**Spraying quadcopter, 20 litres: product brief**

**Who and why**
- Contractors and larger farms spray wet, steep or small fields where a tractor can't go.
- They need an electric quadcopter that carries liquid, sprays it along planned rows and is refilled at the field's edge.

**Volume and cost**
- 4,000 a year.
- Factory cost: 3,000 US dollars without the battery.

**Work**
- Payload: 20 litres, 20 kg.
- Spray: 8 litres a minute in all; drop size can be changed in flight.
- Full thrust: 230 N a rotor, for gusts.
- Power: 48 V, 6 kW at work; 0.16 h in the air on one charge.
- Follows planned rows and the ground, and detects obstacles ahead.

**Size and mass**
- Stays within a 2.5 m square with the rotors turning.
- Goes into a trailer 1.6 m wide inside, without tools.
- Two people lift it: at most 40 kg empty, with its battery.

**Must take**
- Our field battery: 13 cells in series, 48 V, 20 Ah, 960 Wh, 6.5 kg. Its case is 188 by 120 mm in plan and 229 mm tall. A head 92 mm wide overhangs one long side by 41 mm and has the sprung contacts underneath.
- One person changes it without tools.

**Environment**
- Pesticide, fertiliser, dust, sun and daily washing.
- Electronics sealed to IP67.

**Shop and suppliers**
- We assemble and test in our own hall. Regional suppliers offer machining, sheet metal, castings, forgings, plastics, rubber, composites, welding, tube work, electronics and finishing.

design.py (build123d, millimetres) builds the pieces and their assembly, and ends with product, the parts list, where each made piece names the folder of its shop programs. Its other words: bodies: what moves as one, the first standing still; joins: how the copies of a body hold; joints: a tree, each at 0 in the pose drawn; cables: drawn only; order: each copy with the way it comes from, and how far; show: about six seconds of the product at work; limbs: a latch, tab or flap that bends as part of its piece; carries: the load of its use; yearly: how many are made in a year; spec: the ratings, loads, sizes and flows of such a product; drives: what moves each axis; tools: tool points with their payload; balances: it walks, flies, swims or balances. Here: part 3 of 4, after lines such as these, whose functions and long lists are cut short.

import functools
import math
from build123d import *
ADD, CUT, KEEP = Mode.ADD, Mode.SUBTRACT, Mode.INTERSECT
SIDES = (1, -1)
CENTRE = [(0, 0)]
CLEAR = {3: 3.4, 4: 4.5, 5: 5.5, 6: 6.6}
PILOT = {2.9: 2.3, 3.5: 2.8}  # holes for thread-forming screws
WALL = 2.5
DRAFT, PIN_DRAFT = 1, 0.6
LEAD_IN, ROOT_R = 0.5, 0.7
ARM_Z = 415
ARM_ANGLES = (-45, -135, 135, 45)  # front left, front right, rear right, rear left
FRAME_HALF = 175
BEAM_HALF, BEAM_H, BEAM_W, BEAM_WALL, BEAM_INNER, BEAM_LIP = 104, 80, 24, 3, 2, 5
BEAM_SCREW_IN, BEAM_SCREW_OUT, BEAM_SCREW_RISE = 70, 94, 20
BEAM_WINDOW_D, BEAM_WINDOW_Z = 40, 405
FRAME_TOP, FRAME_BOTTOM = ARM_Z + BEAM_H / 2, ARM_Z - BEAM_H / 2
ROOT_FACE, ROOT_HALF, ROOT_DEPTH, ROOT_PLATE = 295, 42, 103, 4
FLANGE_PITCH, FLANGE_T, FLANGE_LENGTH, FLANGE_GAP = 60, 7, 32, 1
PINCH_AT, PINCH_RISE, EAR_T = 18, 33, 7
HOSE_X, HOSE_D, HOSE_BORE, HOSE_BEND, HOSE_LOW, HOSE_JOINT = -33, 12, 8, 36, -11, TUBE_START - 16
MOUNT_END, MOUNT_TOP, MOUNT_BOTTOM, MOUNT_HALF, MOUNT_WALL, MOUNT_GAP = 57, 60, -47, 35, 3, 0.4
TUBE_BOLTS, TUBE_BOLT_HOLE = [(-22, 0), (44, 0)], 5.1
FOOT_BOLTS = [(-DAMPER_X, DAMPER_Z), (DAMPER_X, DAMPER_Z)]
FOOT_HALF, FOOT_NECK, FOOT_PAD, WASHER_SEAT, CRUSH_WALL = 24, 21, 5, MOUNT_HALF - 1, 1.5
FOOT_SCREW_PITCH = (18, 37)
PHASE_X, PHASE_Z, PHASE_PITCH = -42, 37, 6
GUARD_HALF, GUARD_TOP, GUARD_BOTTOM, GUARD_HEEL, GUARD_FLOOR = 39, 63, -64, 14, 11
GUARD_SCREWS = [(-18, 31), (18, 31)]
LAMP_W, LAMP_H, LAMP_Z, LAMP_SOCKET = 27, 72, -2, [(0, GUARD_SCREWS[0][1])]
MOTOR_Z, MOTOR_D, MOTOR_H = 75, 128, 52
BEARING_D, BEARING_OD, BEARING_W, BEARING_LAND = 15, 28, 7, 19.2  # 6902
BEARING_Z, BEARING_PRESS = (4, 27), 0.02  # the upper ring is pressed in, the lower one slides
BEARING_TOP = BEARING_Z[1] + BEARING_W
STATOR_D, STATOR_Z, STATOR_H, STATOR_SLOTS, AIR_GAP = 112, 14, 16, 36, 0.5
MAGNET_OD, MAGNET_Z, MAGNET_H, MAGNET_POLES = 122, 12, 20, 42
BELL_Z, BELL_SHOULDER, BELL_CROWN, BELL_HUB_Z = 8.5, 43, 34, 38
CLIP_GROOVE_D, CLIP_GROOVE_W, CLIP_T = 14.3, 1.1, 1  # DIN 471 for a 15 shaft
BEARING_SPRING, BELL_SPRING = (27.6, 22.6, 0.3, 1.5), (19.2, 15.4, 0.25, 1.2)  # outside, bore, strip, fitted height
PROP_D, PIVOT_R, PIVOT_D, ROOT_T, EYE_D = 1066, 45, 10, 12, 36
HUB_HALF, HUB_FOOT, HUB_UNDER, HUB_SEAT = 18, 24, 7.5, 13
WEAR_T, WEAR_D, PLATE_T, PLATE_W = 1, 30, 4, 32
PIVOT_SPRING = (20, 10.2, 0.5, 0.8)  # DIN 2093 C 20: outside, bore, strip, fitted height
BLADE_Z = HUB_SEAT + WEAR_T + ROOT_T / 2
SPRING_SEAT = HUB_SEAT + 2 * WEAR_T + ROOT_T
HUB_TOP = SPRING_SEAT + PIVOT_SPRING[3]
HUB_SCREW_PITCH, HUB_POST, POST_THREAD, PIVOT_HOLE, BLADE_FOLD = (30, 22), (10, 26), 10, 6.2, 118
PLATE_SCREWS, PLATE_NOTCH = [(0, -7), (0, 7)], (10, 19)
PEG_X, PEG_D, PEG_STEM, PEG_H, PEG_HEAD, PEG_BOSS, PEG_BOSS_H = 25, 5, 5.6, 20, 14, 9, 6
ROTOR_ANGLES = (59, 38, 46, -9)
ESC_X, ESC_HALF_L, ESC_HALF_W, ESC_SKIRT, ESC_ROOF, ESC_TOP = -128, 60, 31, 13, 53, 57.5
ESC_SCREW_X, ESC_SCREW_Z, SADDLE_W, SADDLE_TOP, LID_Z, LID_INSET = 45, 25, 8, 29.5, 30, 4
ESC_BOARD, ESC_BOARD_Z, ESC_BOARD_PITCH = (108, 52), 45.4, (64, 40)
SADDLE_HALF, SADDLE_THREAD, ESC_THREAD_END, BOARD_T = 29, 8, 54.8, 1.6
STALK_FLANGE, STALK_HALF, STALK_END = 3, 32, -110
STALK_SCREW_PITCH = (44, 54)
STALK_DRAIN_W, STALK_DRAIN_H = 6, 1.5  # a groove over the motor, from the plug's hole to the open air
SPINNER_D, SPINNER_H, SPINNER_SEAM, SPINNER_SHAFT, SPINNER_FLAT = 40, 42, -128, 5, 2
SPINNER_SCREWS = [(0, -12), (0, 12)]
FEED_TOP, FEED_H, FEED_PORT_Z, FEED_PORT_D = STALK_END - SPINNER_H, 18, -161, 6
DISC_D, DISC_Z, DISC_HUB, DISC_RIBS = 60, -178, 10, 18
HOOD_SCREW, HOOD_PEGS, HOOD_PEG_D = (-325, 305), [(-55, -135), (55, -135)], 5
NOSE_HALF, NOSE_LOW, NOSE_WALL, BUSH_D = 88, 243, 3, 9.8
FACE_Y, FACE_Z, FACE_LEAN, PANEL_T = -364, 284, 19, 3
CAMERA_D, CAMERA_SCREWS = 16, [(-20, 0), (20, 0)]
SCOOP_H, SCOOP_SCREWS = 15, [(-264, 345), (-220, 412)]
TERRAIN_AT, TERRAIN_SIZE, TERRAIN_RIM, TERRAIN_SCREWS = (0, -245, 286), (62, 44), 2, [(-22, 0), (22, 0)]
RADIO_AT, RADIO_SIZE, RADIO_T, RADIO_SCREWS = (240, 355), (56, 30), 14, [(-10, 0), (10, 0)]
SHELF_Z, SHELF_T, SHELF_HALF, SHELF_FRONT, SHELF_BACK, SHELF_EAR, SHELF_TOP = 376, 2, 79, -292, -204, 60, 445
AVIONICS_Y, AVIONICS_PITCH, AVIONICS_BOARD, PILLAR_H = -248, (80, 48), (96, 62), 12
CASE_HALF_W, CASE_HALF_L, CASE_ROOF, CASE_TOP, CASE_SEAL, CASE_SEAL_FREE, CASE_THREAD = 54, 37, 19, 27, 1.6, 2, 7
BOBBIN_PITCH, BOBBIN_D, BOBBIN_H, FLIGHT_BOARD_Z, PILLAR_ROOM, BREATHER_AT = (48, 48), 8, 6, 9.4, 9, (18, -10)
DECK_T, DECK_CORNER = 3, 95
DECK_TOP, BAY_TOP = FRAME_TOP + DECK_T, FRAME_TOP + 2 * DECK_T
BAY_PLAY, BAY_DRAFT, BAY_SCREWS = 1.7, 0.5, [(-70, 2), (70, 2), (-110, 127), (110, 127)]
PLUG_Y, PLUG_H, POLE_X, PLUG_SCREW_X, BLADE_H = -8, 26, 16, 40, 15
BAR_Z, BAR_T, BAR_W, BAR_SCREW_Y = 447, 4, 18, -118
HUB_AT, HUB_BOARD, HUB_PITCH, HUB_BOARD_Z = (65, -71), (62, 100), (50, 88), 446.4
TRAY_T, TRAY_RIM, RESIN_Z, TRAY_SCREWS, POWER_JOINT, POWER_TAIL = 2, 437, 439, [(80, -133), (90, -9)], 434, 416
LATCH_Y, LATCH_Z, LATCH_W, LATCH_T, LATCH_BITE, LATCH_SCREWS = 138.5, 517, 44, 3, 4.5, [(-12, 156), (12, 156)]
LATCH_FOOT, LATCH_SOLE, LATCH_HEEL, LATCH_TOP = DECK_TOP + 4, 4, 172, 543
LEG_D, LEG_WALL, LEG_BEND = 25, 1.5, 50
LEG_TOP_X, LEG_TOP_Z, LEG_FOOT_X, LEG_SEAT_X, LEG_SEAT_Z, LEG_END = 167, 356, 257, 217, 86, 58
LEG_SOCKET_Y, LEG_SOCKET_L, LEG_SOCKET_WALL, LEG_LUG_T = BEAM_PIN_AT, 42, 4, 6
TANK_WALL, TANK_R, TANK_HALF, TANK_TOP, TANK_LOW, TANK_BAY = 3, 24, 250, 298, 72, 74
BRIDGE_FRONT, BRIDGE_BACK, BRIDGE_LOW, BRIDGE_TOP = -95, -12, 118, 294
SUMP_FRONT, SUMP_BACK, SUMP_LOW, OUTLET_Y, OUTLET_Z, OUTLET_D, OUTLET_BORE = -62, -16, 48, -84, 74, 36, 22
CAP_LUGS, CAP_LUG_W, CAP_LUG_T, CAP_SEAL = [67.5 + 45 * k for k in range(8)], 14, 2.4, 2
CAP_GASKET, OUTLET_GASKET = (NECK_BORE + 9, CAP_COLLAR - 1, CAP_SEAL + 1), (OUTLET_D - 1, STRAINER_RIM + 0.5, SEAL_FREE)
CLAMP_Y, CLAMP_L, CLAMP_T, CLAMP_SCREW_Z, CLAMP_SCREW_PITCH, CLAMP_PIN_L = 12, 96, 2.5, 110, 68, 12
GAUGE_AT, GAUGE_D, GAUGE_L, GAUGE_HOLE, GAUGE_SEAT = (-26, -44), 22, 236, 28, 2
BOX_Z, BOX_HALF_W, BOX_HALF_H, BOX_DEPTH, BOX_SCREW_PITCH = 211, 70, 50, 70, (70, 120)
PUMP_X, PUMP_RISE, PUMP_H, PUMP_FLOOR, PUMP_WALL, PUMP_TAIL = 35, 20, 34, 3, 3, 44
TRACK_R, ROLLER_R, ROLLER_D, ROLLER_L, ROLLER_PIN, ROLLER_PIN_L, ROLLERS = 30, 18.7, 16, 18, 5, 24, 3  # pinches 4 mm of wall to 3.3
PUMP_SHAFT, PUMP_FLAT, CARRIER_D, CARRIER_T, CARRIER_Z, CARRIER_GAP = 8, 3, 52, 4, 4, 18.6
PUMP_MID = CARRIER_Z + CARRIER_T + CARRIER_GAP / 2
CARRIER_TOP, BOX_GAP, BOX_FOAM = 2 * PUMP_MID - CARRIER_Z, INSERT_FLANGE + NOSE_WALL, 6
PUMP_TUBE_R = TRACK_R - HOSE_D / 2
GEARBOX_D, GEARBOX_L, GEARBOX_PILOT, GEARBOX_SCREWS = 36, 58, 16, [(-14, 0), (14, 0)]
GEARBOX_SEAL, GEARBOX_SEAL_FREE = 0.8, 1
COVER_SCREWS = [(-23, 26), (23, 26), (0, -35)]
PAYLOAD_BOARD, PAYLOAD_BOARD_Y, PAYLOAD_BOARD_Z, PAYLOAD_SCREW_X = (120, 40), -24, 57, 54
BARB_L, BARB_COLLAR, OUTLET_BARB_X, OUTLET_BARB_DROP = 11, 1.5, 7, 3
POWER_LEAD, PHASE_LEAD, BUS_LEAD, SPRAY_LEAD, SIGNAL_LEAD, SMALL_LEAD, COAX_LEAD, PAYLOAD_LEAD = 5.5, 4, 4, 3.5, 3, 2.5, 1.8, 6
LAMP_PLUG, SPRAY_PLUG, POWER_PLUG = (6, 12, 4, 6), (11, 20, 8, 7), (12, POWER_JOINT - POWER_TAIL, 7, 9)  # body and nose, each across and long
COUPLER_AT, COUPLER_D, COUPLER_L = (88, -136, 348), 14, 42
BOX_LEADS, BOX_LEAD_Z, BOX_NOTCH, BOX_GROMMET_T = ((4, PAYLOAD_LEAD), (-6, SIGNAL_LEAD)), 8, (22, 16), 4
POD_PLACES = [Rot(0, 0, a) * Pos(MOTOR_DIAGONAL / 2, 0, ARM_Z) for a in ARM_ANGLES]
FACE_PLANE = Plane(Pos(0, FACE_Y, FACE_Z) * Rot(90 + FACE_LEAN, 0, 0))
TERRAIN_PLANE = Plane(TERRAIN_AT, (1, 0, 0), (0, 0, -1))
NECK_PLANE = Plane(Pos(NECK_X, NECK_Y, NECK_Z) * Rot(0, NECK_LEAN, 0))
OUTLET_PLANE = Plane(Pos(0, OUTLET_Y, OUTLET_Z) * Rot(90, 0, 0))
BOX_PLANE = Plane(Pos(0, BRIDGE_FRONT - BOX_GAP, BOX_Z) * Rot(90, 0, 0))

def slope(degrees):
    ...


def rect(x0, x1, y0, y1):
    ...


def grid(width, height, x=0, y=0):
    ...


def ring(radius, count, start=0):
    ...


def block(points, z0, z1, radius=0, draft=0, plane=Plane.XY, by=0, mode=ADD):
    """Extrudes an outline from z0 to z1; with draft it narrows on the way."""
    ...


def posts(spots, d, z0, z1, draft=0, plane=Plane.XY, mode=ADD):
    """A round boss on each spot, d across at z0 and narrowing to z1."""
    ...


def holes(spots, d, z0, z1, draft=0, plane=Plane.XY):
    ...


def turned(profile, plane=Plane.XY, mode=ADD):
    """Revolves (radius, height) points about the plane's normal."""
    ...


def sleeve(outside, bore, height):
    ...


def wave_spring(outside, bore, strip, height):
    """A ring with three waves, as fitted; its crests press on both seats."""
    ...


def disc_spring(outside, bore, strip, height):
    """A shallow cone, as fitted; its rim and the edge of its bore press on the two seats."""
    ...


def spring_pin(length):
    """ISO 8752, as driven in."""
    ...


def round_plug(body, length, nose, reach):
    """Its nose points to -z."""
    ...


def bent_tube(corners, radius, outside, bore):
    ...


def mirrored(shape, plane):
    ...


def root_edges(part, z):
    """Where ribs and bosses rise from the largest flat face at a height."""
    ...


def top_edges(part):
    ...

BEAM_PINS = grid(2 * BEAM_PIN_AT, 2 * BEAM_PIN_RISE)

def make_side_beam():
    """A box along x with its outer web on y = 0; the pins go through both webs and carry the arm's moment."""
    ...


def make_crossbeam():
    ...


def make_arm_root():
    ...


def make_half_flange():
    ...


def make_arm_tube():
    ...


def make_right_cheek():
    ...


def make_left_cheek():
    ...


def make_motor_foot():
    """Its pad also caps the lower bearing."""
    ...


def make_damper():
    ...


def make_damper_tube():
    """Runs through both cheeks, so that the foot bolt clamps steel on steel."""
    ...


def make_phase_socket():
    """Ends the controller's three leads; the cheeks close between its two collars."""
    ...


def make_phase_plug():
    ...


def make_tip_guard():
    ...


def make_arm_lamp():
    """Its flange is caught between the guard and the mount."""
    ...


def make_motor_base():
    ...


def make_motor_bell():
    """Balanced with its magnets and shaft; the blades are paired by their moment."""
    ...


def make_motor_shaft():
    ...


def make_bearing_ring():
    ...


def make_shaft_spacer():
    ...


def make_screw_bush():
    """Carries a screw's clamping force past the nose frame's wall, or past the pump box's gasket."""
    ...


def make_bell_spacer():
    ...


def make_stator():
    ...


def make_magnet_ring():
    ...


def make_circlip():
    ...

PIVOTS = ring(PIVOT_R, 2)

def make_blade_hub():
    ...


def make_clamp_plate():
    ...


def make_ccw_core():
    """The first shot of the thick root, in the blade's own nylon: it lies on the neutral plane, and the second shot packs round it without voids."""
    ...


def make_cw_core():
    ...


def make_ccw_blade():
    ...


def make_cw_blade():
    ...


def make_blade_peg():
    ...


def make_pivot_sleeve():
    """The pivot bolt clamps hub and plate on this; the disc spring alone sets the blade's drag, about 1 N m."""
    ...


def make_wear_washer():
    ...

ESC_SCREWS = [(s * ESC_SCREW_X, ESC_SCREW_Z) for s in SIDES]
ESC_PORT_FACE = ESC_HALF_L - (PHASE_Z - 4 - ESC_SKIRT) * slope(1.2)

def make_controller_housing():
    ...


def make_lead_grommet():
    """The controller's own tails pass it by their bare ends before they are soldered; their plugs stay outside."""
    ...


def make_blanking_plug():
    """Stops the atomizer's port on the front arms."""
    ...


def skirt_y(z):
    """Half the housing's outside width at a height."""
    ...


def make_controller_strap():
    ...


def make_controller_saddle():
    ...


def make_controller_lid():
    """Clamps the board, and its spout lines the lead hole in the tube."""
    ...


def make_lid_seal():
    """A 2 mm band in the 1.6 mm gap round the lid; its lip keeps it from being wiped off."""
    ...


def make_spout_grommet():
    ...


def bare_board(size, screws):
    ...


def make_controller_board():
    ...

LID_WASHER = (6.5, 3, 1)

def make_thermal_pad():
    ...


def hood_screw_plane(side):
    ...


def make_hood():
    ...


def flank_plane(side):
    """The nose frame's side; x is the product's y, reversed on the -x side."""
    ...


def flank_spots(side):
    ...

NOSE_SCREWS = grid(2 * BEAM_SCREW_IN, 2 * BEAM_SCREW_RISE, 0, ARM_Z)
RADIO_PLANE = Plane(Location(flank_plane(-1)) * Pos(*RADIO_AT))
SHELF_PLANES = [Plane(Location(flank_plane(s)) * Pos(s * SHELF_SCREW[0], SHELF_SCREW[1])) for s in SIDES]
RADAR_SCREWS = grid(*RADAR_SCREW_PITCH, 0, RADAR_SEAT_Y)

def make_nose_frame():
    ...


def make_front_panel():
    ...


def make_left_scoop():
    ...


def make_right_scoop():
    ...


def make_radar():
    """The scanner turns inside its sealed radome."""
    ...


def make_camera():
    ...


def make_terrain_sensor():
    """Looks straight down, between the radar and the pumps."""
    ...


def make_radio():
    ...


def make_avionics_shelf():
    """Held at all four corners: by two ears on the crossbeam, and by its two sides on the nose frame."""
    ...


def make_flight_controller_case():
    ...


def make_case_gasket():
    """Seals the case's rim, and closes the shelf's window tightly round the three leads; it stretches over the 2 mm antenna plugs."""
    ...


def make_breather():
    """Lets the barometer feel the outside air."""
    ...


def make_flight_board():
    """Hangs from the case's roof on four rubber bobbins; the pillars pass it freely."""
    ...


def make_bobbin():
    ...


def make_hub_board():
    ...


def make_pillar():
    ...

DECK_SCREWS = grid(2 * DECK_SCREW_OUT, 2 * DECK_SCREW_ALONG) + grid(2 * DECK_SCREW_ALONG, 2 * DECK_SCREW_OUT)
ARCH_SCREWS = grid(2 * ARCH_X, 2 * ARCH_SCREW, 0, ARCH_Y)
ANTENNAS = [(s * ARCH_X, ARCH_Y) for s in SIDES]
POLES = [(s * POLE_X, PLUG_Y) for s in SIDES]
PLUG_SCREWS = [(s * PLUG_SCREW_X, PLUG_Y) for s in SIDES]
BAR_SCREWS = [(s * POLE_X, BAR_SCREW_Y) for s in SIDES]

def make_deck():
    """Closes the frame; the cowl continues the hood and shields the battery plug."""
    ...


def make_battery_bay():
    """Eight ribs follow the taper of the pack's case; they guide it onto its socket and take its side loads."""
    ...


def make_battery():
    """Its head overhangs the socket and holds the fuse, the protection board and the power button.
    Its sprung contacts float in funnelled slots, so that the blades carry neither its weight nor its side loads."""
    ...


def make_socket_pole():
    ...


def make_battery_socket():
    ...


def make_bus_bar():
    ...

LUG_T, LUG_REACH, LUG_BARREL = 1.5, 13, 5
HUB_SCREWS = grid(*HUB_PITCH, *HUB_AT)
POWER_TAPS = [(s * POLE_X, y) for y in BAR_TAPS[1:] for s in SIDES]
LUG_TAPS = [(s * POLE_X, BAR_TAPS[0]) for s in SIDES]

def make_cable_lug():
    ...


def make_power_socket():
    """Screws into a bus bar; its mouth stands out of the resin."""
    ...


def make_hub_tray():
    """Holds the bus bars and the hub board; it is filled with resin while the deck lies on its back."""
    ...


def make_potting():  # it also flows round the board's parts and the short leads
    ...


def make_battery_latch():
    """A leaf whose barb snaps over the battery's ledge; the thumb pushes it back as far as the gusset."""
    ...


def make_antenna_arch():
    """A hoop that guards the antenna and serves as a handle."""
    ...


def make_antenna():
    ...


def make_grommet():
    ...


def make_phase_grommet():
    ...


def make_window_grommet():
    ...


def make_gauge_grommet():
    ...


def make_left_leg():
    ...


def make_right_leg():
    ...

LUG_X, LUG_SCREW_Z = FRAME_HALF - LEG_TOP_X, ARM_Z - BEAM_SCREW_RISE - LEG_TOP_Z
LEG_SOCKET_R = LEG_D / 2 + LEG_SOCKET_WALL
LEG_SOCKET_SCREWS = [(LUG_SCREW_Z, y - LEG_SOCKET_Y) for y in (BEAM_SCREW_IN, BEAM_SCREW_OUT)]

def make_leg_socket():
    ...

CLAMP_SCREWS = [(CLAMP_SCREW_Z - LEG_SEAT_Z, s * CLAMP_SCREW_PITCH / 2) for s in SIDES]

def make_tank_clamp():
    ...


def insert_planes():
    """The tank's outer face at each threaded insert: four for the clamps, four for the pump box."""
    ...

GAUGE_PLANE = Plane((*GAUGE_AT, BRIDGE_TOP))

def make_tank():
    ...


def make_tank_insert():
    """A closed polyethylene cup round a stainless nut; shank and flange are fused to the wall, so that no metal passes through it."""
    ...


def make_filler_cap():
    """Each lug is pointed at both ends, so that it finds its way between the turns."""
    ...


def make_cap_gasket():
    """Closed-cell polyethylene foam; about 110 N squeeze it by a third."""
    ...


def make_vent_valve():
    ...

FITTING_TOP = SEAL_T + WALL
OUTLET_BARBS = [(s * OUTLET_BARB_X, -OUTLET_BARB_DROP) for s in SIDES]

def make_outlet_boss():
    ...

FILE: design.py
def make_level_gauge():
    r = GAUGE_D / 2
    with BuildPart() as part:
        barb = [(r, -TANK_WALL - 2.5), (r + 0.5, -TANK_WALL - 2.5), (r - 1, -10)]
        foot = [(4, 30), (r - 1, 28), (r - 1, 5), (4, 3), (4, 0), (0, 0)]
        turned([(0, 8), (r + 4, 8), (r + 5, GAUGE_SEAT), (r, GAUGE_SEAT), *barb, (4, -11), *((x, z - GAUGE_L) for x, z in foot)])
    return part.part


# ---------------------------------------------------------------- pumps

PUMP_AXES = [(s * PUMP_X, PUMP_RISE) for s in SIDES]
PAYLOAD_SCREWS = [(s * PAYLOAD_SCREW_X, 0) for s in SIDES]
BOX_PLAN = grid(2 * BOX_HALF_W, 2 * BOX_HALF_H)


@functools.cache
def pump_box_skin():
    with BuildPart() as part:
        block(BOX_PLAN, 0, BOX_DEPTH, 10, DRAFT)
        fillet(top_edges(part), 3)
        for x, y in grid(*BOX_SCREW_PITCH):
            block(grid(18, 28, x, y - math.copysign(6, y)), 0, 3, 5, 2)
    return part.part


def make_pump_box():
    bosses = [(x, PAYLOAD_BOARD_Y) for x, _ in PAYLOAD_SCREWS]
    with BuildPart() as part:
        add(pump_box_skin())
        block(BOX_PLAN, 0, BOX_DEPTH - WALL, 10, DRAFT, by=WALL, mode=CUT)
        posts(bosses, 6.5, BOX_DEPTH - 1, PAYLOAD_BOARD_Z, DRAFT)
        holes(bosses, PILOT[2.9], PAYLOAD_BOARD_Z, BOX_DEPTH - WALL)
        holes(PUMP_AXES, GEARBOX_PILOT + 0.3, BOX_DEPTH - WALL, BOX_DEPTH)
        holes([(x + u, y + v) for x, y in PUMP_AXES for u, v in GEARBOX_SCREWS], CLEAR[3], BOX_DEPTH - WALL, BOX_DEPTH)
        holes(grid(*BOX_SCREW_PITCH), CLEAR[5], 0, 3)
        block(grid(BOX_NOTCH[0], 10, 0, BOX_HALF_H), 0, BOX_NOTCH[1], draft=2, mode=CUT)
    return part.part


def make_box_gasket():
    """Closed-cell foam, squeezed by a third."""
    with BuildPart() as part:
        block(BOX_PLAN, 0, BOX_FOAM, 10, by=-0.5)
        block(BOX_PLAN, 0, BOX_FOAM, 10, by=6.5, mode=CUT)
    return part.part


def make_box_grommet():
    """One of two halves, which close round the leads behind their plugs."""
    wide, high = BOX_NOTCH
    with BuildPart() as part:
        block(rect(-wide / 2, wide / 2, 0, high / 2), -BOX_GROMMET_T / 2, BOX_GROMMET_T / 2, 0.6)
        for x, d in BOX_LEADS:
            holes([(-x, 0)], d, -BOX_GROMMET_T, BOX_GROMMET_T)
    return part.part


def make_payload_coupler():
    """A sealed plug and socket in the payload cable, drawn mated; it is parted to take the tank off."""
    r, bore = COUPLER_D / 2, PAYLOAD_LEAD / 2
    half = [(bore, 0), (bore + 1, 0), (r - 1, 8), (r - 1, 15), (r, 16)]
    with BuildPart() as part:
        turned(half + [(x, COUPLER_L - z) for x, z in half[::-1]])
    return part.part


GEARBOX_PORTS = [((0, 0), GEARBOX_PILOT), *((spot, 3.2) for spot in GEARBOX_SCREWS)]


def make_gearbox_gasket():
    """Keeps a leak in the pump head out of the box."""
    with BuildPart() as part:
        posts(CENTRE, GEARBOX_D, 0, GEARBOX_SEAL_FREE)
        for spot, d in GEARBOX_PORTS:
            holes([spot], d, 0, GEARBOX_SEAL_FREE)
    return part.part


def make_payload_board():
    return bare_board(PAYLOAD_BOARD, PAYLOAD_SCREWS)


def horseshoe(radius, tail, z):
    """Sketch of a pump head: round over the track, square toward the ports."""
    with BuildSketch(Plane.XY.offset(z)) as sketch:
        with BuildLine():
            ThreePointArc((radius, 0), (0, radius), (-radius, 0))
            FilletPolyline((-radius, 0), (-radius, -tail), (radius, -tail), (radius, 0), radius=radius - TRACK_R + 0.8)
        make_face()
    return sketch.sketch


def pump_outside(z0, z1):
    lean = (z1 - z0) * slope(0.7)
    with BuildPart() as part:
        loft([horseshoe(TRACK_R + PUMP_WALL - lean, PUMP_TAIL - lean, z0), horseshoe(TRACK_R + PUMP_WALL, PUMP_TAIL, z1)], ruled=True)
        for x, y in COVER_SCREWS[:2]:
            block(rect(-8, 3.6, -3.8, 3.8), z1, z0, 3, DRAFT, Plane((x, y, 0), (x, y, 0), (0, 0, 1)))
    return part.part


PUMP_PORTS = [(s * PUMP_TUBE_R, PUMP_MID) for s in SIDES]


def make_pump_housing():
    with BuildPart() as part:
        add(pump_outside(0, PUMP_H))
        tail = PUMP_TAIL - PUMP_WALL
        loft([horseshoe(TRACK_R - 0.1, tail - 0.1, PUMP_FLOOR), horseshoe(TRACK_R + 0.2, tail + 0.2, PUMP_H)], ruled=True, mode=CUT)
        posts(COVER_SCREWS[2:], 7, 1, PUMP_H, PIN_DRAFT)
        holes(COVER_SCREWS, PILOT[2.9] + 0.1, PUMP_H, PUMP_H - 14, PIN_DRAFT)
        holes(COVER_SCREWS, 3.6, 0, PUMP_H - 16, DRAFT)
        holes(CENTRE, GEARBOX_PILOT + 0.3, 0, PUMP_FLOOR)
        holes(GEARBOX_SCREWS, CLEAR[3], 0, PUMP_FLOOR)
        holes(GEARBOX_SCREWS, 6.72, PUMP_FLOOR, 1, 45)
        for x, z in PUMP_PORTS:
            holes([(x, z)], HOSE_BORE, tail - 1, PUMP_TAIL + 1, plane=Plane.XZ)
            block(grid(HOSE_BORE, 8, x, -tail - 2), z, PUMP_H, draft=-DRAFT, mode=CUT)
            block(grid(HOSE_D + 1.6, 9, x, 6 - tail), PUMP_FLOOR + 4, PUMP_H, 1, -PIN_DRAFT, mode=CUT)  # room for the tube's clip
            block(grid(4, 8, x / 2, -tail - 2), PUMP_H - 3, PUMP_H, draft=-3, mode=CUT)  # drain
    return part.part


def make_pump_cover():
    """Its two tongues hold the hose connectors down in their slots."""
    with BuildPart() as part:
        add(pump_outside(PUMP_H, PUMP_H + WALL))
        for x, z in PUMP_PORTS:
            block(grid(HOSE_BORE - 0.2, 2.4, x, PUMP_WALL / 2 - PUMP_TAIL), PUMP_H, z + HOSE_BORE / 2, draft=DRAFT)
        holes(COVER_SCREWS, CLEAR[3], PUMP_H, PUMP_H + WALL)
    return part.part


def make_roller_carrier():
    """Two face each other on the flat of the gear motor's shaft, and keep the tube centred."""
    top = CARRIER_T + CARRIER_GAP / 2
    with BuildPart() as part:
        posts(CENTRE, CARRIER_D, 0, CARRIER_T, 2)
        posts(CENTRE, PUMP_SHAFT + 6, 1, top, DRAFT)
        fillet(root_edges(part, CARRIER_T), 2 * ROOT_R)
        flatted_bore(PUMP_SHAFT, PUMP_FLAT, 0, top)
        holes(ring(ROLLER_R, ROLLERS), ROLLER_PIN + 0.05, top - ROLLER_PIN_L / 2 - 0.2, CARRIER_T)
    return part.part


def flatted(d, flat, z):
    """Sketch of a shaft with one flat."""
    with BuildSketch(Plane.XY.offset(z)) as sketch:
        Circle(d / 2)
        Polygon(*rect(flat, d, -d, d), align=None, mode=CUT)
    return sketch.sketch


def flatted_bore(d, flat, z, depth):
    wider = depth * slope(PIN_DRAFT)
    loft([flatted(d, flat, z), flatted(d + 2 * wider, flat + wider, z + depth)], ruled=True, mode=CUT)


def make_pump_motor():
    with BuildPart() as part:
        r = GEARBOX_D / 2
        turned([(0, -GEARBOX_L), (r - 1, -GEARBOX_L), (r - 1, -26), (r, -26), (r, 0), (GEARBOX_PILOT / 2, 0), (GEARBOX_PILOT / 2, 5), (0, 5)])
        holes(CENTRE, PUMP_SHAFT + 0.06, 5, -16)
        holes(GEARBOX_SCREWS, 3, 0, -9)
    return part.part

def make_pump_shaft():
    with BuildPart() as part:
        posts(CENTRE, PUMP_SHAFT, -WALL - GEARBOX_SEAL - 16, CARRIER_Z)
        extrude(flatted(PUMP_SHAFT, PUMP_FLAT, CARRIER_Z), CARRIER_TOP - CARRIER_Z - 0.4)
        holes(CENTRE, 3, CARRIER_TOP, CARRIER_TOP - 10)
    return part.part


CONNECTOR_HALF = PUMP_WALL / 2 + 0.1 + BARB_COLLAR
CONNECTOR_Y = PUMP_WALL / 2 - PUMP_TAIL


def make_pump_tube():
    end = CONNECTOR_Y + CONNECTOR_HALF
    with BuildPart() as part:
        with BuildLine() as path:
            Line((PUMP_TUBE_R, end), (PUMP_TUBE_R, 0))
            ThreePointArc((PUMP_TUBE_R, 0), (0, PUMP_TUBE_R), (-PUMP_TUBE_R, 0))
            Line((-PUMP_TUBE_R, 0), (-PUMP_TUBE_R, end))
        with BuildSketch(Plane((PUMP_TUBE_R, end, 0), z_dir=(0, 1, 0))):
            Circle(HOSE_D / 2)
            Circle(HOSE_BORE / 2, mode=CUT)
        sweep(path=path.wire())
    return part.part


def make_hose_connector():
    r, neck, barb = HOSE_BORE / 2, CONNECTOR_HALF - BARB_COLLAR, CONNECTOR_HALF + BARB_L - 3
    half = [(r, neck), (r + 1.5, neck), (r + 1.5, CONNECTOR_HALF), (r + 0.2, CONNECTOR_HALF), (r + 0.2, barb), (r + 0.6, barb), (r, CONNECTOR_HALF + BARB_L), (r - 1, CONNECTOR_HALF + BARB_L)]
    with BuildPart() as part:
        turned(half + [(x, -z) for x, z in half[::-1]])
    return part.part


def make_hose_clip():
    """As pinched shut."""
    r = HOSE_D / 2 - 0.1
    with BuildPart() as part:
        posts(CENTRE, 2 * r + 1, 0, 5)
        block(rect(-2, 2, 0, r + 3), 0, 5, 0.8)
        block(rect(-1.5, 1.5, r + 0.5, r + 2.5), 0, 5, 0.4, mode=CUT)
        holes(CENTRE, 2 * r, 0, 5)
    return part.part


PORT_Y = BRIDGE_FRONT - BOX_GAP - BOX_DEPTH - PUMP_MID
PORT_Z = BOX_Z + PUMP_RISE + CONNECTOR_Y - CONNECTOR_HALF
ELBOW_SEAT = FEED_PORT_Z + 5


def on_arm(arm, x, y, z):
    """A point given from an arm's motor axis, in the product's frame."""
    return (POD_PLACES[arm] * Pos(x, y, z)).position


@functools.cache
def make_left_suction_hose():
    x, start, z = PUMP_X - PUMP_TUBE_R, OUTLET_Y - FITTING_TOP - 4, OUTLET_Z - OUTLET_BARB_DROP
    route = [(OUTLET_BARB_X, start, z), (OUTLET_BARB_X, start - 31, z), (x, PORT_Y, 135), (x, PORT_Y, PORT_Z)]
    return bent_tube(route, HOSE_BEND, HOSE_D, HOSE_BORE)


def make_right_suction_hose():
    return mirrored(make_left_suction_hose(), Plane.YZ)


@functools.cache
def make_left_spray_hose():
    """From the pump up into the frame and past the battery bay, to the coupling in the mouth of the rear arm's root."""
    x, low, front = PUMP_X + PUMP_TUBE_R, PORT_Z - BARB_L - HOSE_BEND - 1, PORT_Y - 2 * HOSE_BEND - 1
    route = [
        (x, PORT_Y, PORT_Z), (x, PORT_Y, low), (x, front, low), (x, front, 268), (x, -130, 330), (122, -30, 366),
        on_arm(3, HOSE_JOINT - 33, 0, HOSE_LOW), on_arm(3, HOSE_JOINT - CONNECTOR_HALF, 0, HOSE_LOW),
    ]
    return bent_tube(route, HOSE_BEND, HOSE_D, HOSE_BORE)


def make_right_spray_hose():
    return mirrored(make_left_spray_hose(), Plane.YZ)


def make_arm_hose():
    """Fed in through its grommet while the tube's end is still open; it has no joint inside the arm."""
    route = [(HOSE_JOINT + CONNECTOR_HALF, HOSE_LOW), (-125, HOSE_LOW), (-82, 12), (HOSE_X, 12), (HOSE_X, ELBOW_SEAT)]
    return bent_tube([(x, 0, z) for x, z in route], HOSE_BEND, HOSE_D, HOSE_BORE)


# ---------------------------------------------------------------- atomizer

STALK_PROFILE = [(25.5, MOUNT_BOTTOM), (23.5, -104), (SPINNER_D / 2 + 0.5, STALK_END)]
DUCT_END, CHUTE_END = -16, -7.5


@functools.cache
def stalk_skin():
    with BuildPart() as part:
        turned([(0, MOUNT_BOTTOM), *STALK_PROFILE, (0, STALK_END)])
        block(rect(HOSE_X - 12, STALK_HALF, -STALK_HALF, STALK_HALF), MOUNT_BOTTOM, MOUNT_BOTTOM - STALK_FLANGE, 6, 2)
        block(grid(2 * STALK_HALF, STALK_DRAIN_W), STALK_END, STALK_END + STALK_DRAIN_H, draft=20, mode=CUT)
    return part.part


def make_atomizer_stalk():
    floor = STALK_END + 3
    with BuildPart() as part:
        add(stalk_skin())
        turned([(0, MOUNT_BOTTOM), *((r - WALL, max(z, floor)) for r, z in STALK_PROFILE), (0, floor)], mode=CUT)
        fillet(root_edges(part, MOUNT_BOTTOM - STALK_FLANGE), 2 * ROOT_R)
        holes(SPINNER_SCREWS, CLEAR[3], STALK_END, floor)
        holes(CENTRE, SPRAY_PLUG[0] + 2, STALK_END, floor)
        holes(grid(*STALK_SCREW_PITCH), CLEAR[3], MOUNT_BOTTOM, MOUNT_BOTTOM - STALK_FLANGE)
        holes([(HOSE_X, 0)], HOSE_D + 0.6, MOUNT_BOTTOM, MOUNT_BOTTOM - STALK_FLANGE)
    return part.part


def make_atomizer_motor():
    with BuildPart() as part:
        posts(CENTRE, SPINNER_D, STALK_END, FEED_TOP)
        chamfer(part.edges().filter_by(GeomType.CIRCLE), 0.8)
        turned(grid(1, 0.8, SPINNER_D / 2, SPINNER_SEAM), mode=CUT)
        holes(CENTRE, SPRAY_PLUG[2], STALK_END, STALK_END - SPRAY_PLUG[3] - 0.5)
        holes(CENTRE, SPINNER_SHAFT + 0.06, FEED_TOP, FEED_TOP + 16)
        holes(SPINNER_SCREWS, 3, STALK_END, STALK_END - 8)
        holes(SPINNER_SCREWS, 3, FEED_TOP, FEED_TOP + 8)
    return part.part


def make_atomizer_shaft():
    with BuildPart() as part:
        posts(CENTRE, SPINNER_SHAFT, FEED_TOP + 16, DISC_Z + DISC_HUB)
        extrude(flatted(SPINNER_SHAFT, SPINNER_FLAT, DISC_Z + 0.3), DISC_HUB)
        posts(CENTRE, 8, DISC_Z + DISC_HUB, DISC_Z + DISC_HUB + 2)  # slinger
        holes(CENTRE, 3, DISC_Z, DISC_Z + 10)
    return part.part


@functools.cache
def feed_ring_skin():
    with BuildPart() as part:
        posts(CENTRE, SPINNER_D, FEED_TOP - FEED_H, FEED_TOP, DRAFT)
    return part.part


def make_feed_ring():
    """A skirt under the motor; its chute turns the jet down and lets it fall beside the disc's hub, below the slinger."""
    low = FEED_TOP - FEED_H
    with BuildPart() as part:
        add(feed_ring_skin())
        holes(CENTRE, SPINNER_D - 2 * WALL, low, FEED_TOP - WALL, DRAFT)
        block(rect(-18.5, CHUTE_END + 1.8, -5.8, 5.8), FEED_TOP - 1, low, 1, DRAFT)
        block(rect(DUCT_END, CHUTE_END, -4, 4), low, FEED_TOP - WALL, 0.7, PIN_DRAFT, mode=CUT)
        holes([(0, FEED_PORT_Z)], FEED_PORT_D, -SPINNER_D, DUCT_END + 1, plane=Plane.YZ)
        holes(CENTRE, 9, FEED_TOP - WALL, FEED_TOP)
        holes(SPINNER_SCREWS, CLEAR[3], FEED_TOP - WALL, FEED_TOP)
    return part.part


def make_feed_elbow():
    port = [(0, FEED_PORT_Z)]
    with BuildPart() as part:
        posts(port, FEED_PORT_D, DUCT_END + 0.3, HOSE_X, plane=Plane.YZ)
        posts(port, FEED_PORT_D + 0.6, DUCT_END + 0.3, DUCT_END + 2, 18, Plane.YZ)
        posts(port, 8.5, -SPINNER_D / 2, HOSE_X, plane=Plane.YZ)
        posts([(HOSE_X, 0)], 11, FEED_PORT_Z - 5, ELBOW_SEAT)
        posts([(HOSE_X, 0)], HOSE_BORE + 0.8, ELBOW_SEAT, ELBOW_SEAT + BARB_L, DRAFT)
        holes([(HOSE_X, 0)], 5.5, FEED_PORT_Z - 3, ELBOW_SEAT + BARB_L)
        holes(port, 4.5, DUCT_END + 2, HOSE_X, plane=Plane.YZ)
    return part.part


def make_spray_disc():
    """Radial ribs lead the liquid out to the rim, where it tears into drops."""
    with BuildPart() as part:
        posts(CENTRE, DISC_D, DISC_Z, DISC_Z + 2, 5)
        posts(CENTRE, 10, DISC_Z + 1, DISC_Z + DISC_HUB, 2)
        for k in range(DISC_RIBS):
            block(rect(12, DISC_D / 2 - 1, -0.7, 0.7), DISC_Z + 1, DISC_Z + 4.5, draft=2, plane=Plane.XY.rotated((0, 0, 360 * k / DISC_RIBS)))
        fillet(root_edges(part, DISC_Z + 2), ROOT_R)
        flatted_bore(SPINNER_SHAFT, SPINNER_FLAT, DISC_Z, DISC_HUB)
    return part.part


# ---------------------------------------------------------------- standard parts

STANDARD = {  # screws in tapped metal are set with locking adhesive
    "Beam screw": "ISO7380 M5x10", "Nose screw": "ISO4762 M5x16", "Leg screw": "ISO7380 M5x16",
    "Flange screw": "ISO4762 M5x20", "Pinch screw": "ISO4762 M5x16",
    "Tube bolt": "ISO4762 M5x80", "Tube washer": "ISO7089 M5", "Tube nut": "ISO10511 M5",
    "Foot bolt": "ISO4762 M6x80", "Foot washer": "ISO7089 M6", "Foot nut": "ISO10511 M6",
    "Base screw": "ISO4762 M4x14", "Hub screw": "ISO4762 M4x20", "Plate screw": "ISO7380 M4x12",
    "Pivot bolt": "ISO4762 M6x35", "Pivot washer": "ISO7089 M6", "Pivot nut": "ISO10511 M6",
    "Controller screw": "ISO7380 M4x8", "Lid screw": "ISO7380 M3x25", "Guard screw": "TAPPING 2.9x19",
    "Stalk screw": "TAPPING 2.9x13", "Atomizer screw": "ISO7380 M3x8", "Disc screw": "ISO7380 M3x8",
    "Hood screw": "TAPPING 2.9x13", "Scoop screw": "TAPPING 2.9x13", "Camera screw": "ISO7380 M3x12",
    "Radar screw": "ISO4762 M4x14", "Terrain screw": "ISO7380 M3x8", "Radio screw": "ISO7380 M3x8",
    "Shelf screw": "ISO7380 M4x12", "Shelf nut": "ISO10511 M4", "Pillar screw": "ISO7380 M3x8", "Flight board screw": "ISO7380 M3x5",
    "Tray screw": "TAPPING 3.5x13", "Hub board screw": "TAPPING 2.9x6.5",
    "Deck screw": "ISO7380 M4x8", "Arch screw": "TAPPING 3.5x13", "Antenna nut": "ISO4035 M12",
    "Bay screw": "TAPPING 3.5x13", "Socket screw": "TAPPING 3.5x13", "Latch screw": "ISO7380 M4x16",
    "Pole screw": "ISO4762 M5x12", "Bar screw": "TAPPING 3.5x19", "Lug screw": "ISO7380 M4x6",
    "Leg bolt": "ISO7380 M5x40", "Leg nut": "ISO10511 M5", "Clamp screw": "ISO7380 M5x12", "Box screw": "ISO7380 M5x16",
    "Gearbox screw": "ISO10642 M3x12", "Cover screw": "TAPPING 2.9x13", "Payload board screw": "TAPPING 2.9x9.5",
    "Roller pin": "ISO2338 5x24", "Carrier screw": "ISO7380 M3x8",
}
CAP_HEADS = {4: 7, 5: 8.5, 6: 10}
BUTTON_HEADS = {3: (5.7, 1.65), 4: (7.6, 2.2), 5: (9.5, 2.75), 6: (10.5, 3.3), 2.9: (5.5, 2.4), 3.5: (6.6, 2.9)}
NUTS = {4: (7, 3.2, 5), 5: (8, 4.7, 6.2), 6: (10, 5.2, 7), 12: (18, 6, 6)}  # flats, hexagon, overall
WASHERS = {5: (10, 5.3, 1), 6: (12, 6.4, 1.6)}
WIDE_WASHER = (9, 3.2, 0.8)


@functools.cache
def standard_part(spec):
    kind, size = spec.split()
    d, *rest = (float(v) for v in size.lstrip("M").split("x"))
    r, length = d / 2, sum(rest)
    with BuildPart() as part:
        if kind == "ISO7089":
            add(sleeve(*WASHERS[d]))
        elif kind == "ISO2338":
            posts(CENTRE, d, 0, length)
        elif kind in ("ISO10511", "ISO4035"):
            flats, hexagon, overall = NUTS[d]
            block(ring(flats / math.sqrt(3), 6), 0, hexagon)
            posts(CENTRE, 0.9 * flats, 0, overall)
            holes(CENTRE, d, 0, overall)
        else:
            if kind == "ISO4762":
                head = [(r, 0), (CAP_HEADS[d] / 2, 0), (CAP_HEADS[d] / 2, 0.9 * d), (0.45 * CAP_HEADS[d], d)]
            elif kind == "ISO10642":
                head = [(r, -0.62 * d), (1.12 * d, 0)]
            else:
                across, high = BUTTON_HEADS[d]
                head = [(r, 0), (across / 2, 0), (across / 2, 0.2 * high), (0.42 * across, 0.55 * high), (0.26 * across, high)]
            tip = [(0.2 * r, -length), (r, 0.8 * d - length)] if kind == "TAPPING" else [(0.76 * r, -length), (r, 0.12 * d - length)]
            top = head[-1][1]
            turned([(0, -length), *tip, *head, (0, top)])
            block(ring(0.36 * d, 6), top, top - 0.35 * d, mode=CUT)
    return part.part


def fasteners(name, places):
    return [place * standard_part(STANDARD[name]) for place in places]


def seats(frames, spots=CENTRE, z=0, flip=False):
    """A place on each spot of each frame; flipped, it faces the frame's -z."""
    frames = frames if isinstance(frames, list) else [frames]
    frames = [Location(f) if isinstance(f, Plane) else f for f in frames]
    return [f * Pos(x, y, z) * Rot(180 * flip, 0, 0) for f in frames for x, y in spots]


# ---------------------------------------------------------------- places

HOME, FLIP, ALONG_X, ALONG_Y = Location(), Rot(180, 0, 0), Location(Plane.YZ), Location(Plane.XZ)
HALF_TURNS = [HOME, Rot(0, 0, 180)]
CROSSBEAMS, SIDE_BEAMS = ([Rot(0, 0, a) * Pos(0, -FRAME_HALF, ARM_Z) for a in angles] for angles in ((0, 180), (90, -90)))
ROOTS = [Rot(0, 0, a) * Pos(ROOT_FACE, 0, ARM_Z) * ALONG_X for a in ARM_ANGLES]
FLANGES = [root * turn for root in ROOTS for turn in HALF_TURNS]
MOUNTS = [pod * ALONG_Y for pod in POD_PLACES]
MOUNT_SIDES = [mount * Rot(0, a, 0) for mount in MOUNTS for a in (0, 180)]
MOUNT_HEADS, MOUNT_NUTS = ([MOUNT_SIDES[k] for k in sides] for sides in ((0, 3, 5, 6), (1, 2, 4, 7)))
TUBE_HEADS, TUBE_NUTS = ([m * Pos(x, y) * Rot(0, 180 * (k in far), 0) for k, m in enumerate(MOUNTS) for x, y in TUBE_BOLTS] for far in ((1, 2), (0, 3)))
GUARDS = [pod * Pos(MOUNT_END, 0, 0) * ALONG_X for pod in POD_PLACES]
MOTORS = seats(POD_PLACES, z=MOTOR_Z)
ROTORS = [Pos(motor.position) * Rot(0, 0, a) for motor, a in zip(MOTORS, ROTOR_ANGLES)]
HUBS = seats(ROTORS, z=MOTOR_H)
BLADES = [hub * turn * Pos(PIVOT_R, 0, BLADE_Z) for hub in HUBS for turn in HALF_TURNS]
CONTROLLERS = seats(POD_PLACES, [(ESC_X, 0)])
SPRAY_PODS = POD_PLACES[2:]
AVIONICS = Pos(0, AVIONICS_Y, SHELF_Z + SHELF_T)
FLIGHT, HUB = AVIONICS * Pos(0, 0, FLIGHT_BOARD_Z + BOARD_T) * FLIP, Pos(*HUB_AT, HUB_BOARD_Z + BOARD_T) * FLIP
LUGS = seats(HOME, LUG_TAPS, BAR_Z, True)
LEG_SOCKETS = [turn * Pos(LEG_TOP_X, s * LEG_SOCKET_Y, LEG_TOP_Z) * ALONG_Y for turn in HALF_TURNS for s in SIDES]
TANK_CLAMPS = [Pos(s * LEG_SEAT_X, CLAMP_Y, LEG_SEAT_Z) * turn * ALONG_Y for s, turn in zip(SIDES, HALF_TURNS)]
NECK, OUTLET, BOX = Location(NECK_PLANE), Location(OUTLET_PLANE), Location(BOX_PLANE)
PUMPS = seats(BOX, PUMP_AXES, BOX_DEPTH)
ROLLER_AXES = seats(PUMPS, ring(ROLLER_R, ROLLERS), PUMP_MID)
PAYLOAD = BOX * Pos(0, PAYLOAD_BOARD_Y, PAYLOAD_BOARD_Z) * Rot(180, 0, 0)
PUMP_CONNECTORS = [pump * Pos(x, CONNECTOR_Y, z) * ALONG_Y for pump in PUMPS for x, z in PUMP_PORTS]
COUPLINGS = [pod * Pos(HOSE_JOINT, 0, HOSE_LOW) * ALONG_X * Rot(0, 0, 180) for pod in SPRAY_PODS]
CLIP_AHEAD, CLIP_BEHIND = (Rot(0, a, 0) * Pos(0, 0, CONNECTOR_HALF + 1.5) for a in (0, 180))
HOSE_CLIPS = [  # two for each hose: suction, spray, arm, pump tube
    *(p for barb, n in zip(OUTLET_BARBS, (1, 2)) for p in (OUTLET * Pos(*barb, FITTING_TOP + 7), PUMP_CONNECTORS[n] * CLIP_AHEAD)),
    *(p for n, coupling in zip((0, 3), COUPLINGS[::-1]) for p in (PUMP_CONNECTORS[n] * CLIP_AHEAD, coupling * CLIP_BEHIND)),
    *(p for pod, coupling in zip(SPRAY_PODS, COUPLINGS) for p in (coupling * CLIP_AHEAD, pod * Pos(HOSE_X, 0, ELBOW_SEAT + 2))),
    *(connector * CLIP_BEHIND for connector in PUMP_CONNECTORS),
]
INNER_SCREWS, OUTER_SCREWS = (grid(2 * along, 2 * BEAM_SCREW_RISE) for along in (BEAM_SCREW_IN, BEAM_SCREW_OUT))
BEAM_SCREWS = [
    *seats(CROSSBEAMS[0] * ALONG_Y, OUTER_SCREWS),
    *seats([beam * ALONG_Y for beam in SIDE_BEAMS], INNER_SCREWS[2:] + OUTER_SCREWS[2:]),
    *seats(CROSSBEAMS[1] * ALONG_Y, INNER_SCREWS + OUTER_SCREWS),
]
SKIRT_SCREWS = [c * turn * Pos(x, -skirt_y(z), z) * Rot(90, 0, 0) * Pos(0, 0, 0.05) for c in CONTROLLERS for turn in HALF_TURNS for x, z in ESC_SCREWS]

if __name__ == "__main__":
    shape = functools.cache(lambda make: make())
    copies = lambda make, places: [place * shape(make) for place in places]
    inner_ring, outer_ring = sleeve(BEARING_LAND, BEARING_D, BEARING_W), sleeve(BEARING_OD, BEARING_LAND + 0.1, BEARING_W)
    bearing_places = [motor * Pos(0, 0, z) for motor in MOTORS for z in BEARING_Z]
    roller = sleeve(ROLLER_D, ROLLER_PIN + 0.05, ROLLER_L)
    assembly = Compound(children=[
        *copies(make_crossbeam, CROSSBEAMS),  # Crossbeam
        *copies(make_side_beam, SIDE_BEAMS),  # Side beam
        *copies(make_arm_root, ROOTS),  # Arm root
        *[place * spring_pin(BEAM_W) for place in seats([beam * ALONG_Y for beam in CROSSBEAMS + SIDE_BEAMS], BEAM_PINS, -BEAM_W)],  # Beam pin
        *fasteners("Beam screw", BEAM_SCREWS),  # Beam screw
        *copies(make_half_flange, FLANGES),  # Half flange
        *fasteners("Flange screw", seats(ROOTS, grid(FLANGE_PITCH, FLANGE_PITCH), FLANGE_T)),  # Flange screw
        *fasteners("Pinch screw", seats([f * ALONG_X for f in FLANGES], [(PINCH_RISE, PINCH_AT)], FLANGE_GAP / 2 + EAR_T)),  # Pinch screw
        *copies(make_arm_tube, POD_PLACES),  # Arm tube
        *copies(make_right_cheek, MOUNTS),  # Right cheek
        *copies(make_left_cheek, MOUNTS),  # Left cheek
        *fasteners("Tube washer", seats(TUBE_HEADS + TUBE_NUTS, z=MOUNT_HALF)),  # Tube washer
        *fasteners("Tube bolt", seats(TUBE_HEADS, z=MOUNT_HALF + WASHERS[5][2])),  # Tube bolt
        *fasteners("Tube nut", seats(TUBE_NUTS, z=MOUNT_HALF + WASHERS[5][2])),  # Tube nut
        *copies(make_phase_socket, seats(POD_PLACES, [(PHASE_X, 0)])),  # Phase socket
        *copies(make_phase_plug, seats(POD_PLACES, [(PHASE_X, 0)])),  # Phase plug
        *copies(make_motor_foot, MOUNTS),  # Motor foot
        *copies(make_damper, seats(MOUNT_SIDES, FOOT_BOLTS, FOOT_HALF)),  # Damper
        *copies(make_damper_tube, seats(MOUNTS, FOOT_BOLTS, -WASHER_SEAT)),  # Damper tube
        *fasteners("Foot washer", seats(MOUNT_SIDES, FOOT_BOLTS, WASHER_SEAT)),  # Foot washer
        *fasteners("Foot bolt", seats(MOUNT_HEADS, FOOT_BOLTS, WASHER_SEAT + WASHERS[6][2])),  # Foot bolt
        *fasteners("Foot nut", seats(MOUNT_NUTS, FOOT_BOLTS, WASHER_SEAT + WASHERS[6][2])),  # Foot nut
        *copies(make_tip_guard, GUARDS),  # Tip guard
        *copies(make_arm_lamp, GUARDS),  # Arm lamp
        *[place * round_plug(*LAMP_PLUG) for place in seats(GUARDS, LAMP_SOCKET, flip=True)],  # Lamp plug
        *fasteners("Guard screw", seats(GUARDS, GUARD_SCREWS, GUARD_FLOOR)),  # Guard screw
        *copies(make_motor_base, MOTORS),  # Motor base
        *fasteners("Base screw", seats(MOTORS, grid(*FOOT_SCREW_PITCH), -FOOT_PAD, True)),  # Base screw
        *copies(make_phase_grommet, seats(MOTORS, [(PHASE_X, 0)], 0.5)),  # Phase grommet
        *copies(make_stator, seats(MOTORS, z=STATOR_Z)),  # Stator
        *[place * outer_ring for place in bearing_places],  # Bearing outer ring
        *[place * inner_ring for place in bearing_places],  # Bearing inner ring
        *[place * wave_spring(*BEARING_SPRING) for place in seats(MOTORS, z=BEARING_Z[0] - BEARING_SPRING[3])],  # Bearing spring
        *copies(make_bearing_ring, MOTORS),  # Bearing ring
        *copies(make_shaft_spacer, seats(ROTORS, z=BEARING_Z[0] + BEARING_W)),  # Shaft spacer
        *copies(make_bell_spacer, seats(ROTORS, z=BEARING_TOP)),  # Bell spacer
        *[place * wave_spring(*BELL_SPRING) for place in seats(ROTORS, z=BELL_HUB_Z - BELL_SPRING[3])],  # Bell spring
        *copies(make_motor_shaft, ROTORS),  # Motor shaft
        *copies(make_circlip, seats(ROTORS, z=BEARING_Z[0] - CLIP_T)),  # Circlip
        *copies(make_motor_bell, ROTORS),  # Motor bell
        *copies(make_magnet_ring, seats(ROTORS, z=MAGNET_Z)),  # Magnet ring
        *copies(make_blade_hub, HUBS),  # Blade hub
        *fasteners("Hub screw", seats(HUBS, grid(*HUB_SCREW_PITCH), HUB_SEAT)),  # Hub screw
        *copies(make_clamp_plate, seats(HUBS, z=HUB_TOP)),  # Clamp plate
        *fasteners("Plate screw", seats(HUBS, PLATE_SCREWS, HUB_TOP + PLATE_T)),  # Plate screw
        *copies(make_ccw_blade, BLADES[0:2] + BLADES[4:6]),  # CCW blade
        *copies(make_cw_blade, BLADES[2:4] + BLADES[6:8]),  # CW blade
        *copies(make_ccw_core, BLADES[0:2] + BLADES[4:6]),  # CCW core
        *copies(make_cw_core, BLADES[2:4] + BLADES[6:8]),  # CW core
        *copies(make_blade_peg, seats(BLADES, [(PEG_X, 0)], ROOT_T / 2 + PEG_BOSS_H)),  # Blade peg
        *copies(make_pivot_sleeve, seats(HUBS, PIVOTS, HUB_SEAT)),  # Pivot sleeve
        *copies(make_wear_washer, [p for hub in HUBS for z in (HUB_SEAT, SPRING_SEAT - WEAR_T) for p in seats(hub, PIVOTS, z)]),  # Wear washer
        *[place * disc_spring(*PIVOT_SPRING) for place in seats(HUBS, PIVOTS, SPRING_SEAT)],  # Pivot spring
        *fasteners("Pivot washer", seats(HUBS, PIVOTS, HUB_TOP + PLATE_T)),  # Pivot washer
        *fasteners("Pivot bolt", seats(HUBS, PIVOTS, HUB_TOP + PLATE_T + WASHERS[6][2])),  # Pivot bolt
        *fasteners("Pivot nut", seats(HUBS, PIVOTS, HUB_UNDER, True)),  # Pivot nut
        *copies(make_controller_housing, CONTROLLERS),  # Controller housing
        *copies(make_lead_grommet, [c * Pos(ESC_PORT_FACE, 0, 0) * ALONG_X for c in CONTROLLERS]),  # Lead grommet
        *copies(make_controller_strap, [c * Pos(-ESC_SCREW_X, 0, 0) * ALONG_X for c in CONTROLLERS]),  # Controller strap
        *copies(make_controller_saddle, [c * Pos(ESC_SCREW_X, 0, 0) * ALONG_X for c in CONTROLLERS]),  # Controller saddle
        *fasteners("Controller screw", SKIRT_SCREWS),  # Controller screw
        *copies(make_controller_board, seats(CONTROLLERS, z=ESC_BOARD_Z + BOARD_T, flip=True)),  # Controller board
        *copies(make_thermal_pad, seats(CONTROLLERS, z=ESC_BOARD_Z + BOARD_T)),  # Thermal pad
        *copies(make_controller_lid, CONTROLLERS),  # Controller lid
        *copies(make_lid_seal, CONTROLLERS),  # Lid seal
        *copies(make_spout_grommet, CONTROLLERS),  # Spout grommet
        *copies(make_blanking_plug, [c * Pos(ESC_PORT_FACE, 0, 0) * ALONG_X for c in CONTROLLERS[:2]]),  # Blanking plug
        *[place * sleeve(*LID_WASHER) for place in seats(CONTROLLERS, grid(*ESC_BOARD_PITCH), LID_Z, True)],  # Lid washer
        *fasteners("Lid screw", seats(CONTROLLERS, grid(*ESC_BOARD_PITCH), LID_Z - LID_WASHER[2], True)),  # Lid screw
        *copies(make_atomizer_stalk, SPRAY_PODS),  # Atomizer stalk
        *fasteners("Stalk screw", seats(SPRAY_PODS, grid(*STALK_SCREW_PITCH), MOUNT_BOTTOM - STALK_FLANGE, True)),  # Stalk screw
        *copies(make_atomizer_motor, SPRAY_PODS),  # Atomizer motor
        *copies(make_atomizer_shaft, SPRAY_PODS),  # Atomizer shaft
        *[place * round_plug(*SPRAY_PLUG) for place in seats(SPRAY_PODS, z=STALK_END)],  # Atomizer plug
        *copies(make_feed_ring, SPRAY_PODS),  # Feed ring
        *copies(make_feed_elbow, SPRAY_PODS),  # Feed elbow
        *fasteners("Atomizer screw", seats(SPRAY_PODS, SPINNER_SCREWS, STALK_END + 3) + seats(SPRAY_PODS, SPINNER_SCREWS, FEED_TOP - WALL, True)),  # Atomizer screw
        *copies(make_spray_disc, SPRAY_PODS),  # Spray disc
        *fasteners("Disc screw", seats(SPRAY_PODS, z=DISC_Z - WIDE_WASHER[2], flip=True)),  # Disc screw
        HOME * make_nose_frame(),  # Nose frame-1
        *fasteners("Nose screw", seats(ALONG_Y, NOSE_SCREWS, FRAME_HALF + NOSE_WALL + SHELF_T)),  # Nose screw
        Pos(0, -FRAME_HALF - NOSE_WALL, BEAM_WINDOW_Z) * Rot(-90, 0, 0) * make_window_grommet(),  # Window grommet-1
        *copies(make_screw_bush, seats(ALONG_Y, NOSE_SCREWS, FRAME_HALF) + seats(BOX, grid(*BOX_SCREW_PITCH), -NOSE_WALL)),  # Screw bush
        Location(RADIO_PLANE) * make_radio(),  # Radio-1
        *fasteners("Radio screw", seats(RADIO_PLANE, RADIO_SCREWS)),  # Radio screw
        HOME * make_hood(),  # Hood-1
        *fasteners("Hood screw", seats([hood_screw_plane(s) for s in SIDES])),  # Hood screw
        *copies(make_grommet, seats(HOME, HOOD_PEGS, FRAME_TOP)),  # Grommet
        Location(FACE_PLANE) * make_front_panel(),  # Front panel-1
        Location(FACE_PLANE) * make_camera(),  # Camera-1
        *fasteners("Camera screw", seats(FACE_PLANE, CAMERA_SCREWS, PANEL_T)),  # Camera screw
        Location(flank_plane(1)) * make_left_scoop(),  # Left scoop-1
        Location(flank_plane(-1)) * make_right_scoop(),  # Right scoop-1
        *fasteners("Scoop screw", [p for s in SIDES for p in seats(flank_plane(s), flank_spots(s), SCOOP_H)]),  # Scoop screw
        HOME * make_radar(),  # Radar-1
        *fasteners("Radar screw", seats(HOME, RADAR_SCREWS, NOSE_LOW + NOSE_WALL)),  # Radar screw
        Location(TERRAIN_PLANE) * make_terrain_sensor(),  # Terrain sensor-1
        *fasteners("Terrain screw", seats(TERRAIN_PLANE, TERRAIN_SCREWS, -NOSE_WALL, True)),  # Terrain screw
        HOME * make_avionics_shelf(),  # Avionics shelf-1
        *fasteners("Shelf screw", seats(SHELF_PLANES)),  # Shelf screw
        *fasteners("Shelf nut", seats(SHELF_PLANES, z=-NOSE_WALL - SHELF_T, flip=True)),  # Shelf nut

        AVIONICS * make_case_gasket(),  # Case gasket-1
        AVIONICS * Pos(*BREATHER_AT) * make_breather(),  # Breather-1
        AVIONICS * Pos(0, 0, CASE_SEAL) * make_flight_controller_case(),  # Flight controller case-1
        *copies(make_bobbin, seats(AVIONICS, grid(*BOBBIN_PITCH), FLIGHT_BOARD_Z + BOARD_T)),  # Bobbin
        FLIGHT * make_flight_board(),  # Flight board-1
        *fasteners("Flight board screw", seats(FLIGHT, grid(*BOBBIN_PITCH), BOARD_T)),  # Flight board screw
        *copies(make_pillar, seats(AVIONICS, grid(*AVIONICS_PITCH))),  # Pillar
        *fasteners("Pillar screw", seats(AVIONICS, grid(*AVIONICS_PITCH), -SHELF_T, True)),  # Pillar screw
        HOME * make_deck(),  # Deck-1
        *fasteners("Deck screw", seats(HOME, DECK_SCREWS, DECK_TOP)),  # Deck screw
        *copies(make_antenna_arch, seats(HOME, ANTENNAS, DECK_TOP)),  # Antenna arch
        *fasteners("Arch screw", seats(HOME, ARCH_SCREWS, DECK_TOP + DECK_T)),  # Arch screw
        *copies(make_antenna, seats(HOME, ANTENNAS, DECK_TOP)),  # Antenna
        *fasteners("Antenna nut", seats(HOME, ANTENNAS, FRAME_TOP, True)),  # Antenna nut
        HOME * make_battery_bay(),  # Battery bay-1
        *fasteners("Bay screw", seats(HOME, BAY_SCREWS, DECK_TOP + DECK_T)),  # Bay screw
        HOME * make_battery(),  # Battery-1
        HOME * make_battery_latch(),  # Battery latch-1
        *fasteners("Latch screw", seats(HOME, LATCH_SCREWS, LATCH_FOOT + LATCH_SOLE - 0.1)),  # Latch screw
        HOME * make_battery_socket(),  # Battery socket-1
        *copies(make_socket_pole, seats(HOME, POLES)),  # Socket pole
        *fasteners("Socket screw", seats(HOME, PLUG_SCREWS, DECK_TOP + 3)),  # Socket screw
        *copies(make_bus_bar, [Pos(s * POLE_X, 0, BAR_Z) for s in SIDES]),  # Bus bar
        *fasteners("Pole screw", seats(HOME, POLES, BAR_Z, True)),  # Pole screw
        *fasteners("Bar screw", seats(HOME, BAR_SCREWS, BAR_Z, True)),  # Bar screw
        *copies(make_cable_lug, LUGS),  # Cable lug
        *fasteners("Lug screw", seats(LUGS, z=LUG_T)),  # Lug screw
        *copies(make_power_socket, seats(HOME, POWER_TAPS)),  # Power socket
        *[place * round_plug(*POWER_PLUG) for place in seats(HOME, POWER_TAPS, POWER_JOINT, True)],  # Power plug
        HOME * make_hub_tray(),  # Hub tray-1
        *fasteners("Tray screw", seats(HOME, TRAY_SCREWS, FRAME_TOP - TRAY_T, True)),  # Tray screw
        HUB * make_hub_board(),  # Hub board-1
        *fasteners("Hub board screw", seats(HOME, HUB_SCREWS, HUB_BOARD_Z, True)),  # Hub board screw
        HOME * make_potting(),  # Potting-1
        HOME * make_left_leg(),  # Left leg-1
        HOME * make_right_leg(),  # Right leg-1
        *copies(make_leg_socket, LEG_SOCKETS),  # Leg socket
        *fasteners("Leg screw", seats([p * ALONG_X for p in LEG_SOCKETS], LEG_SOCKET_SCREWS, LUG_X + LEG_LUG_T)),  # Leg screw
        *fasteners("Leg bolt", seats([p * ALONG_X for p in LEG_SOCKETS], z=LEG_SOCKET_R)),  # Leg bolt
        *fasteners("Leg nut", seats([p * ALONG_X for p in LEG_SOCKETS], z=-LEG_SOCKET_R, flip=True)),  # Leg nut
        HOME * make_tank(),  # Tank-1
        *copies(make_tank_insert, seats(insert_planes())),  # Tank insert
        *copies(make_tank_clamp, TANK_CLAMPS),  # Tank clamp
        *fasteners("Clamp screw", seats([p * ALONG_X for p in TANK_CLAMPS], CLAMP_SCREWS, LEG_D / 2 + CLAMP_T)),  # Clamp screw
        *[Pos(s * LEG_SEAT_X, CLAMP_Y, LEG_SEAT_Z - LEG_D / 2 - CLAMP_T) * spring_pin(CLAMP_PIN_L) for s in SIDES],  # Clamp pin
        NECK * make_filler_cap(),  # Filler cap-1
        NECK * Pos(0, 0, CAP_SEAL - CAP_GASKET[2]) * make_cap_gasket(),  # Cap gasket-1
        NECK * Pos(0, 0, CAP_SEAL) * make_vent_valve(),  # Vent valve-1
        Location(GAUGE_PLANE.offset(-TANK_WALL)) * make_gauge_grommet(),  # Gauge grommet-1
        Location(GAUGE_PLANE) * make_level_gauge(),  # Level gauge-1
        OUTLET * make_outlet_boss(),  # Outlet boss-1
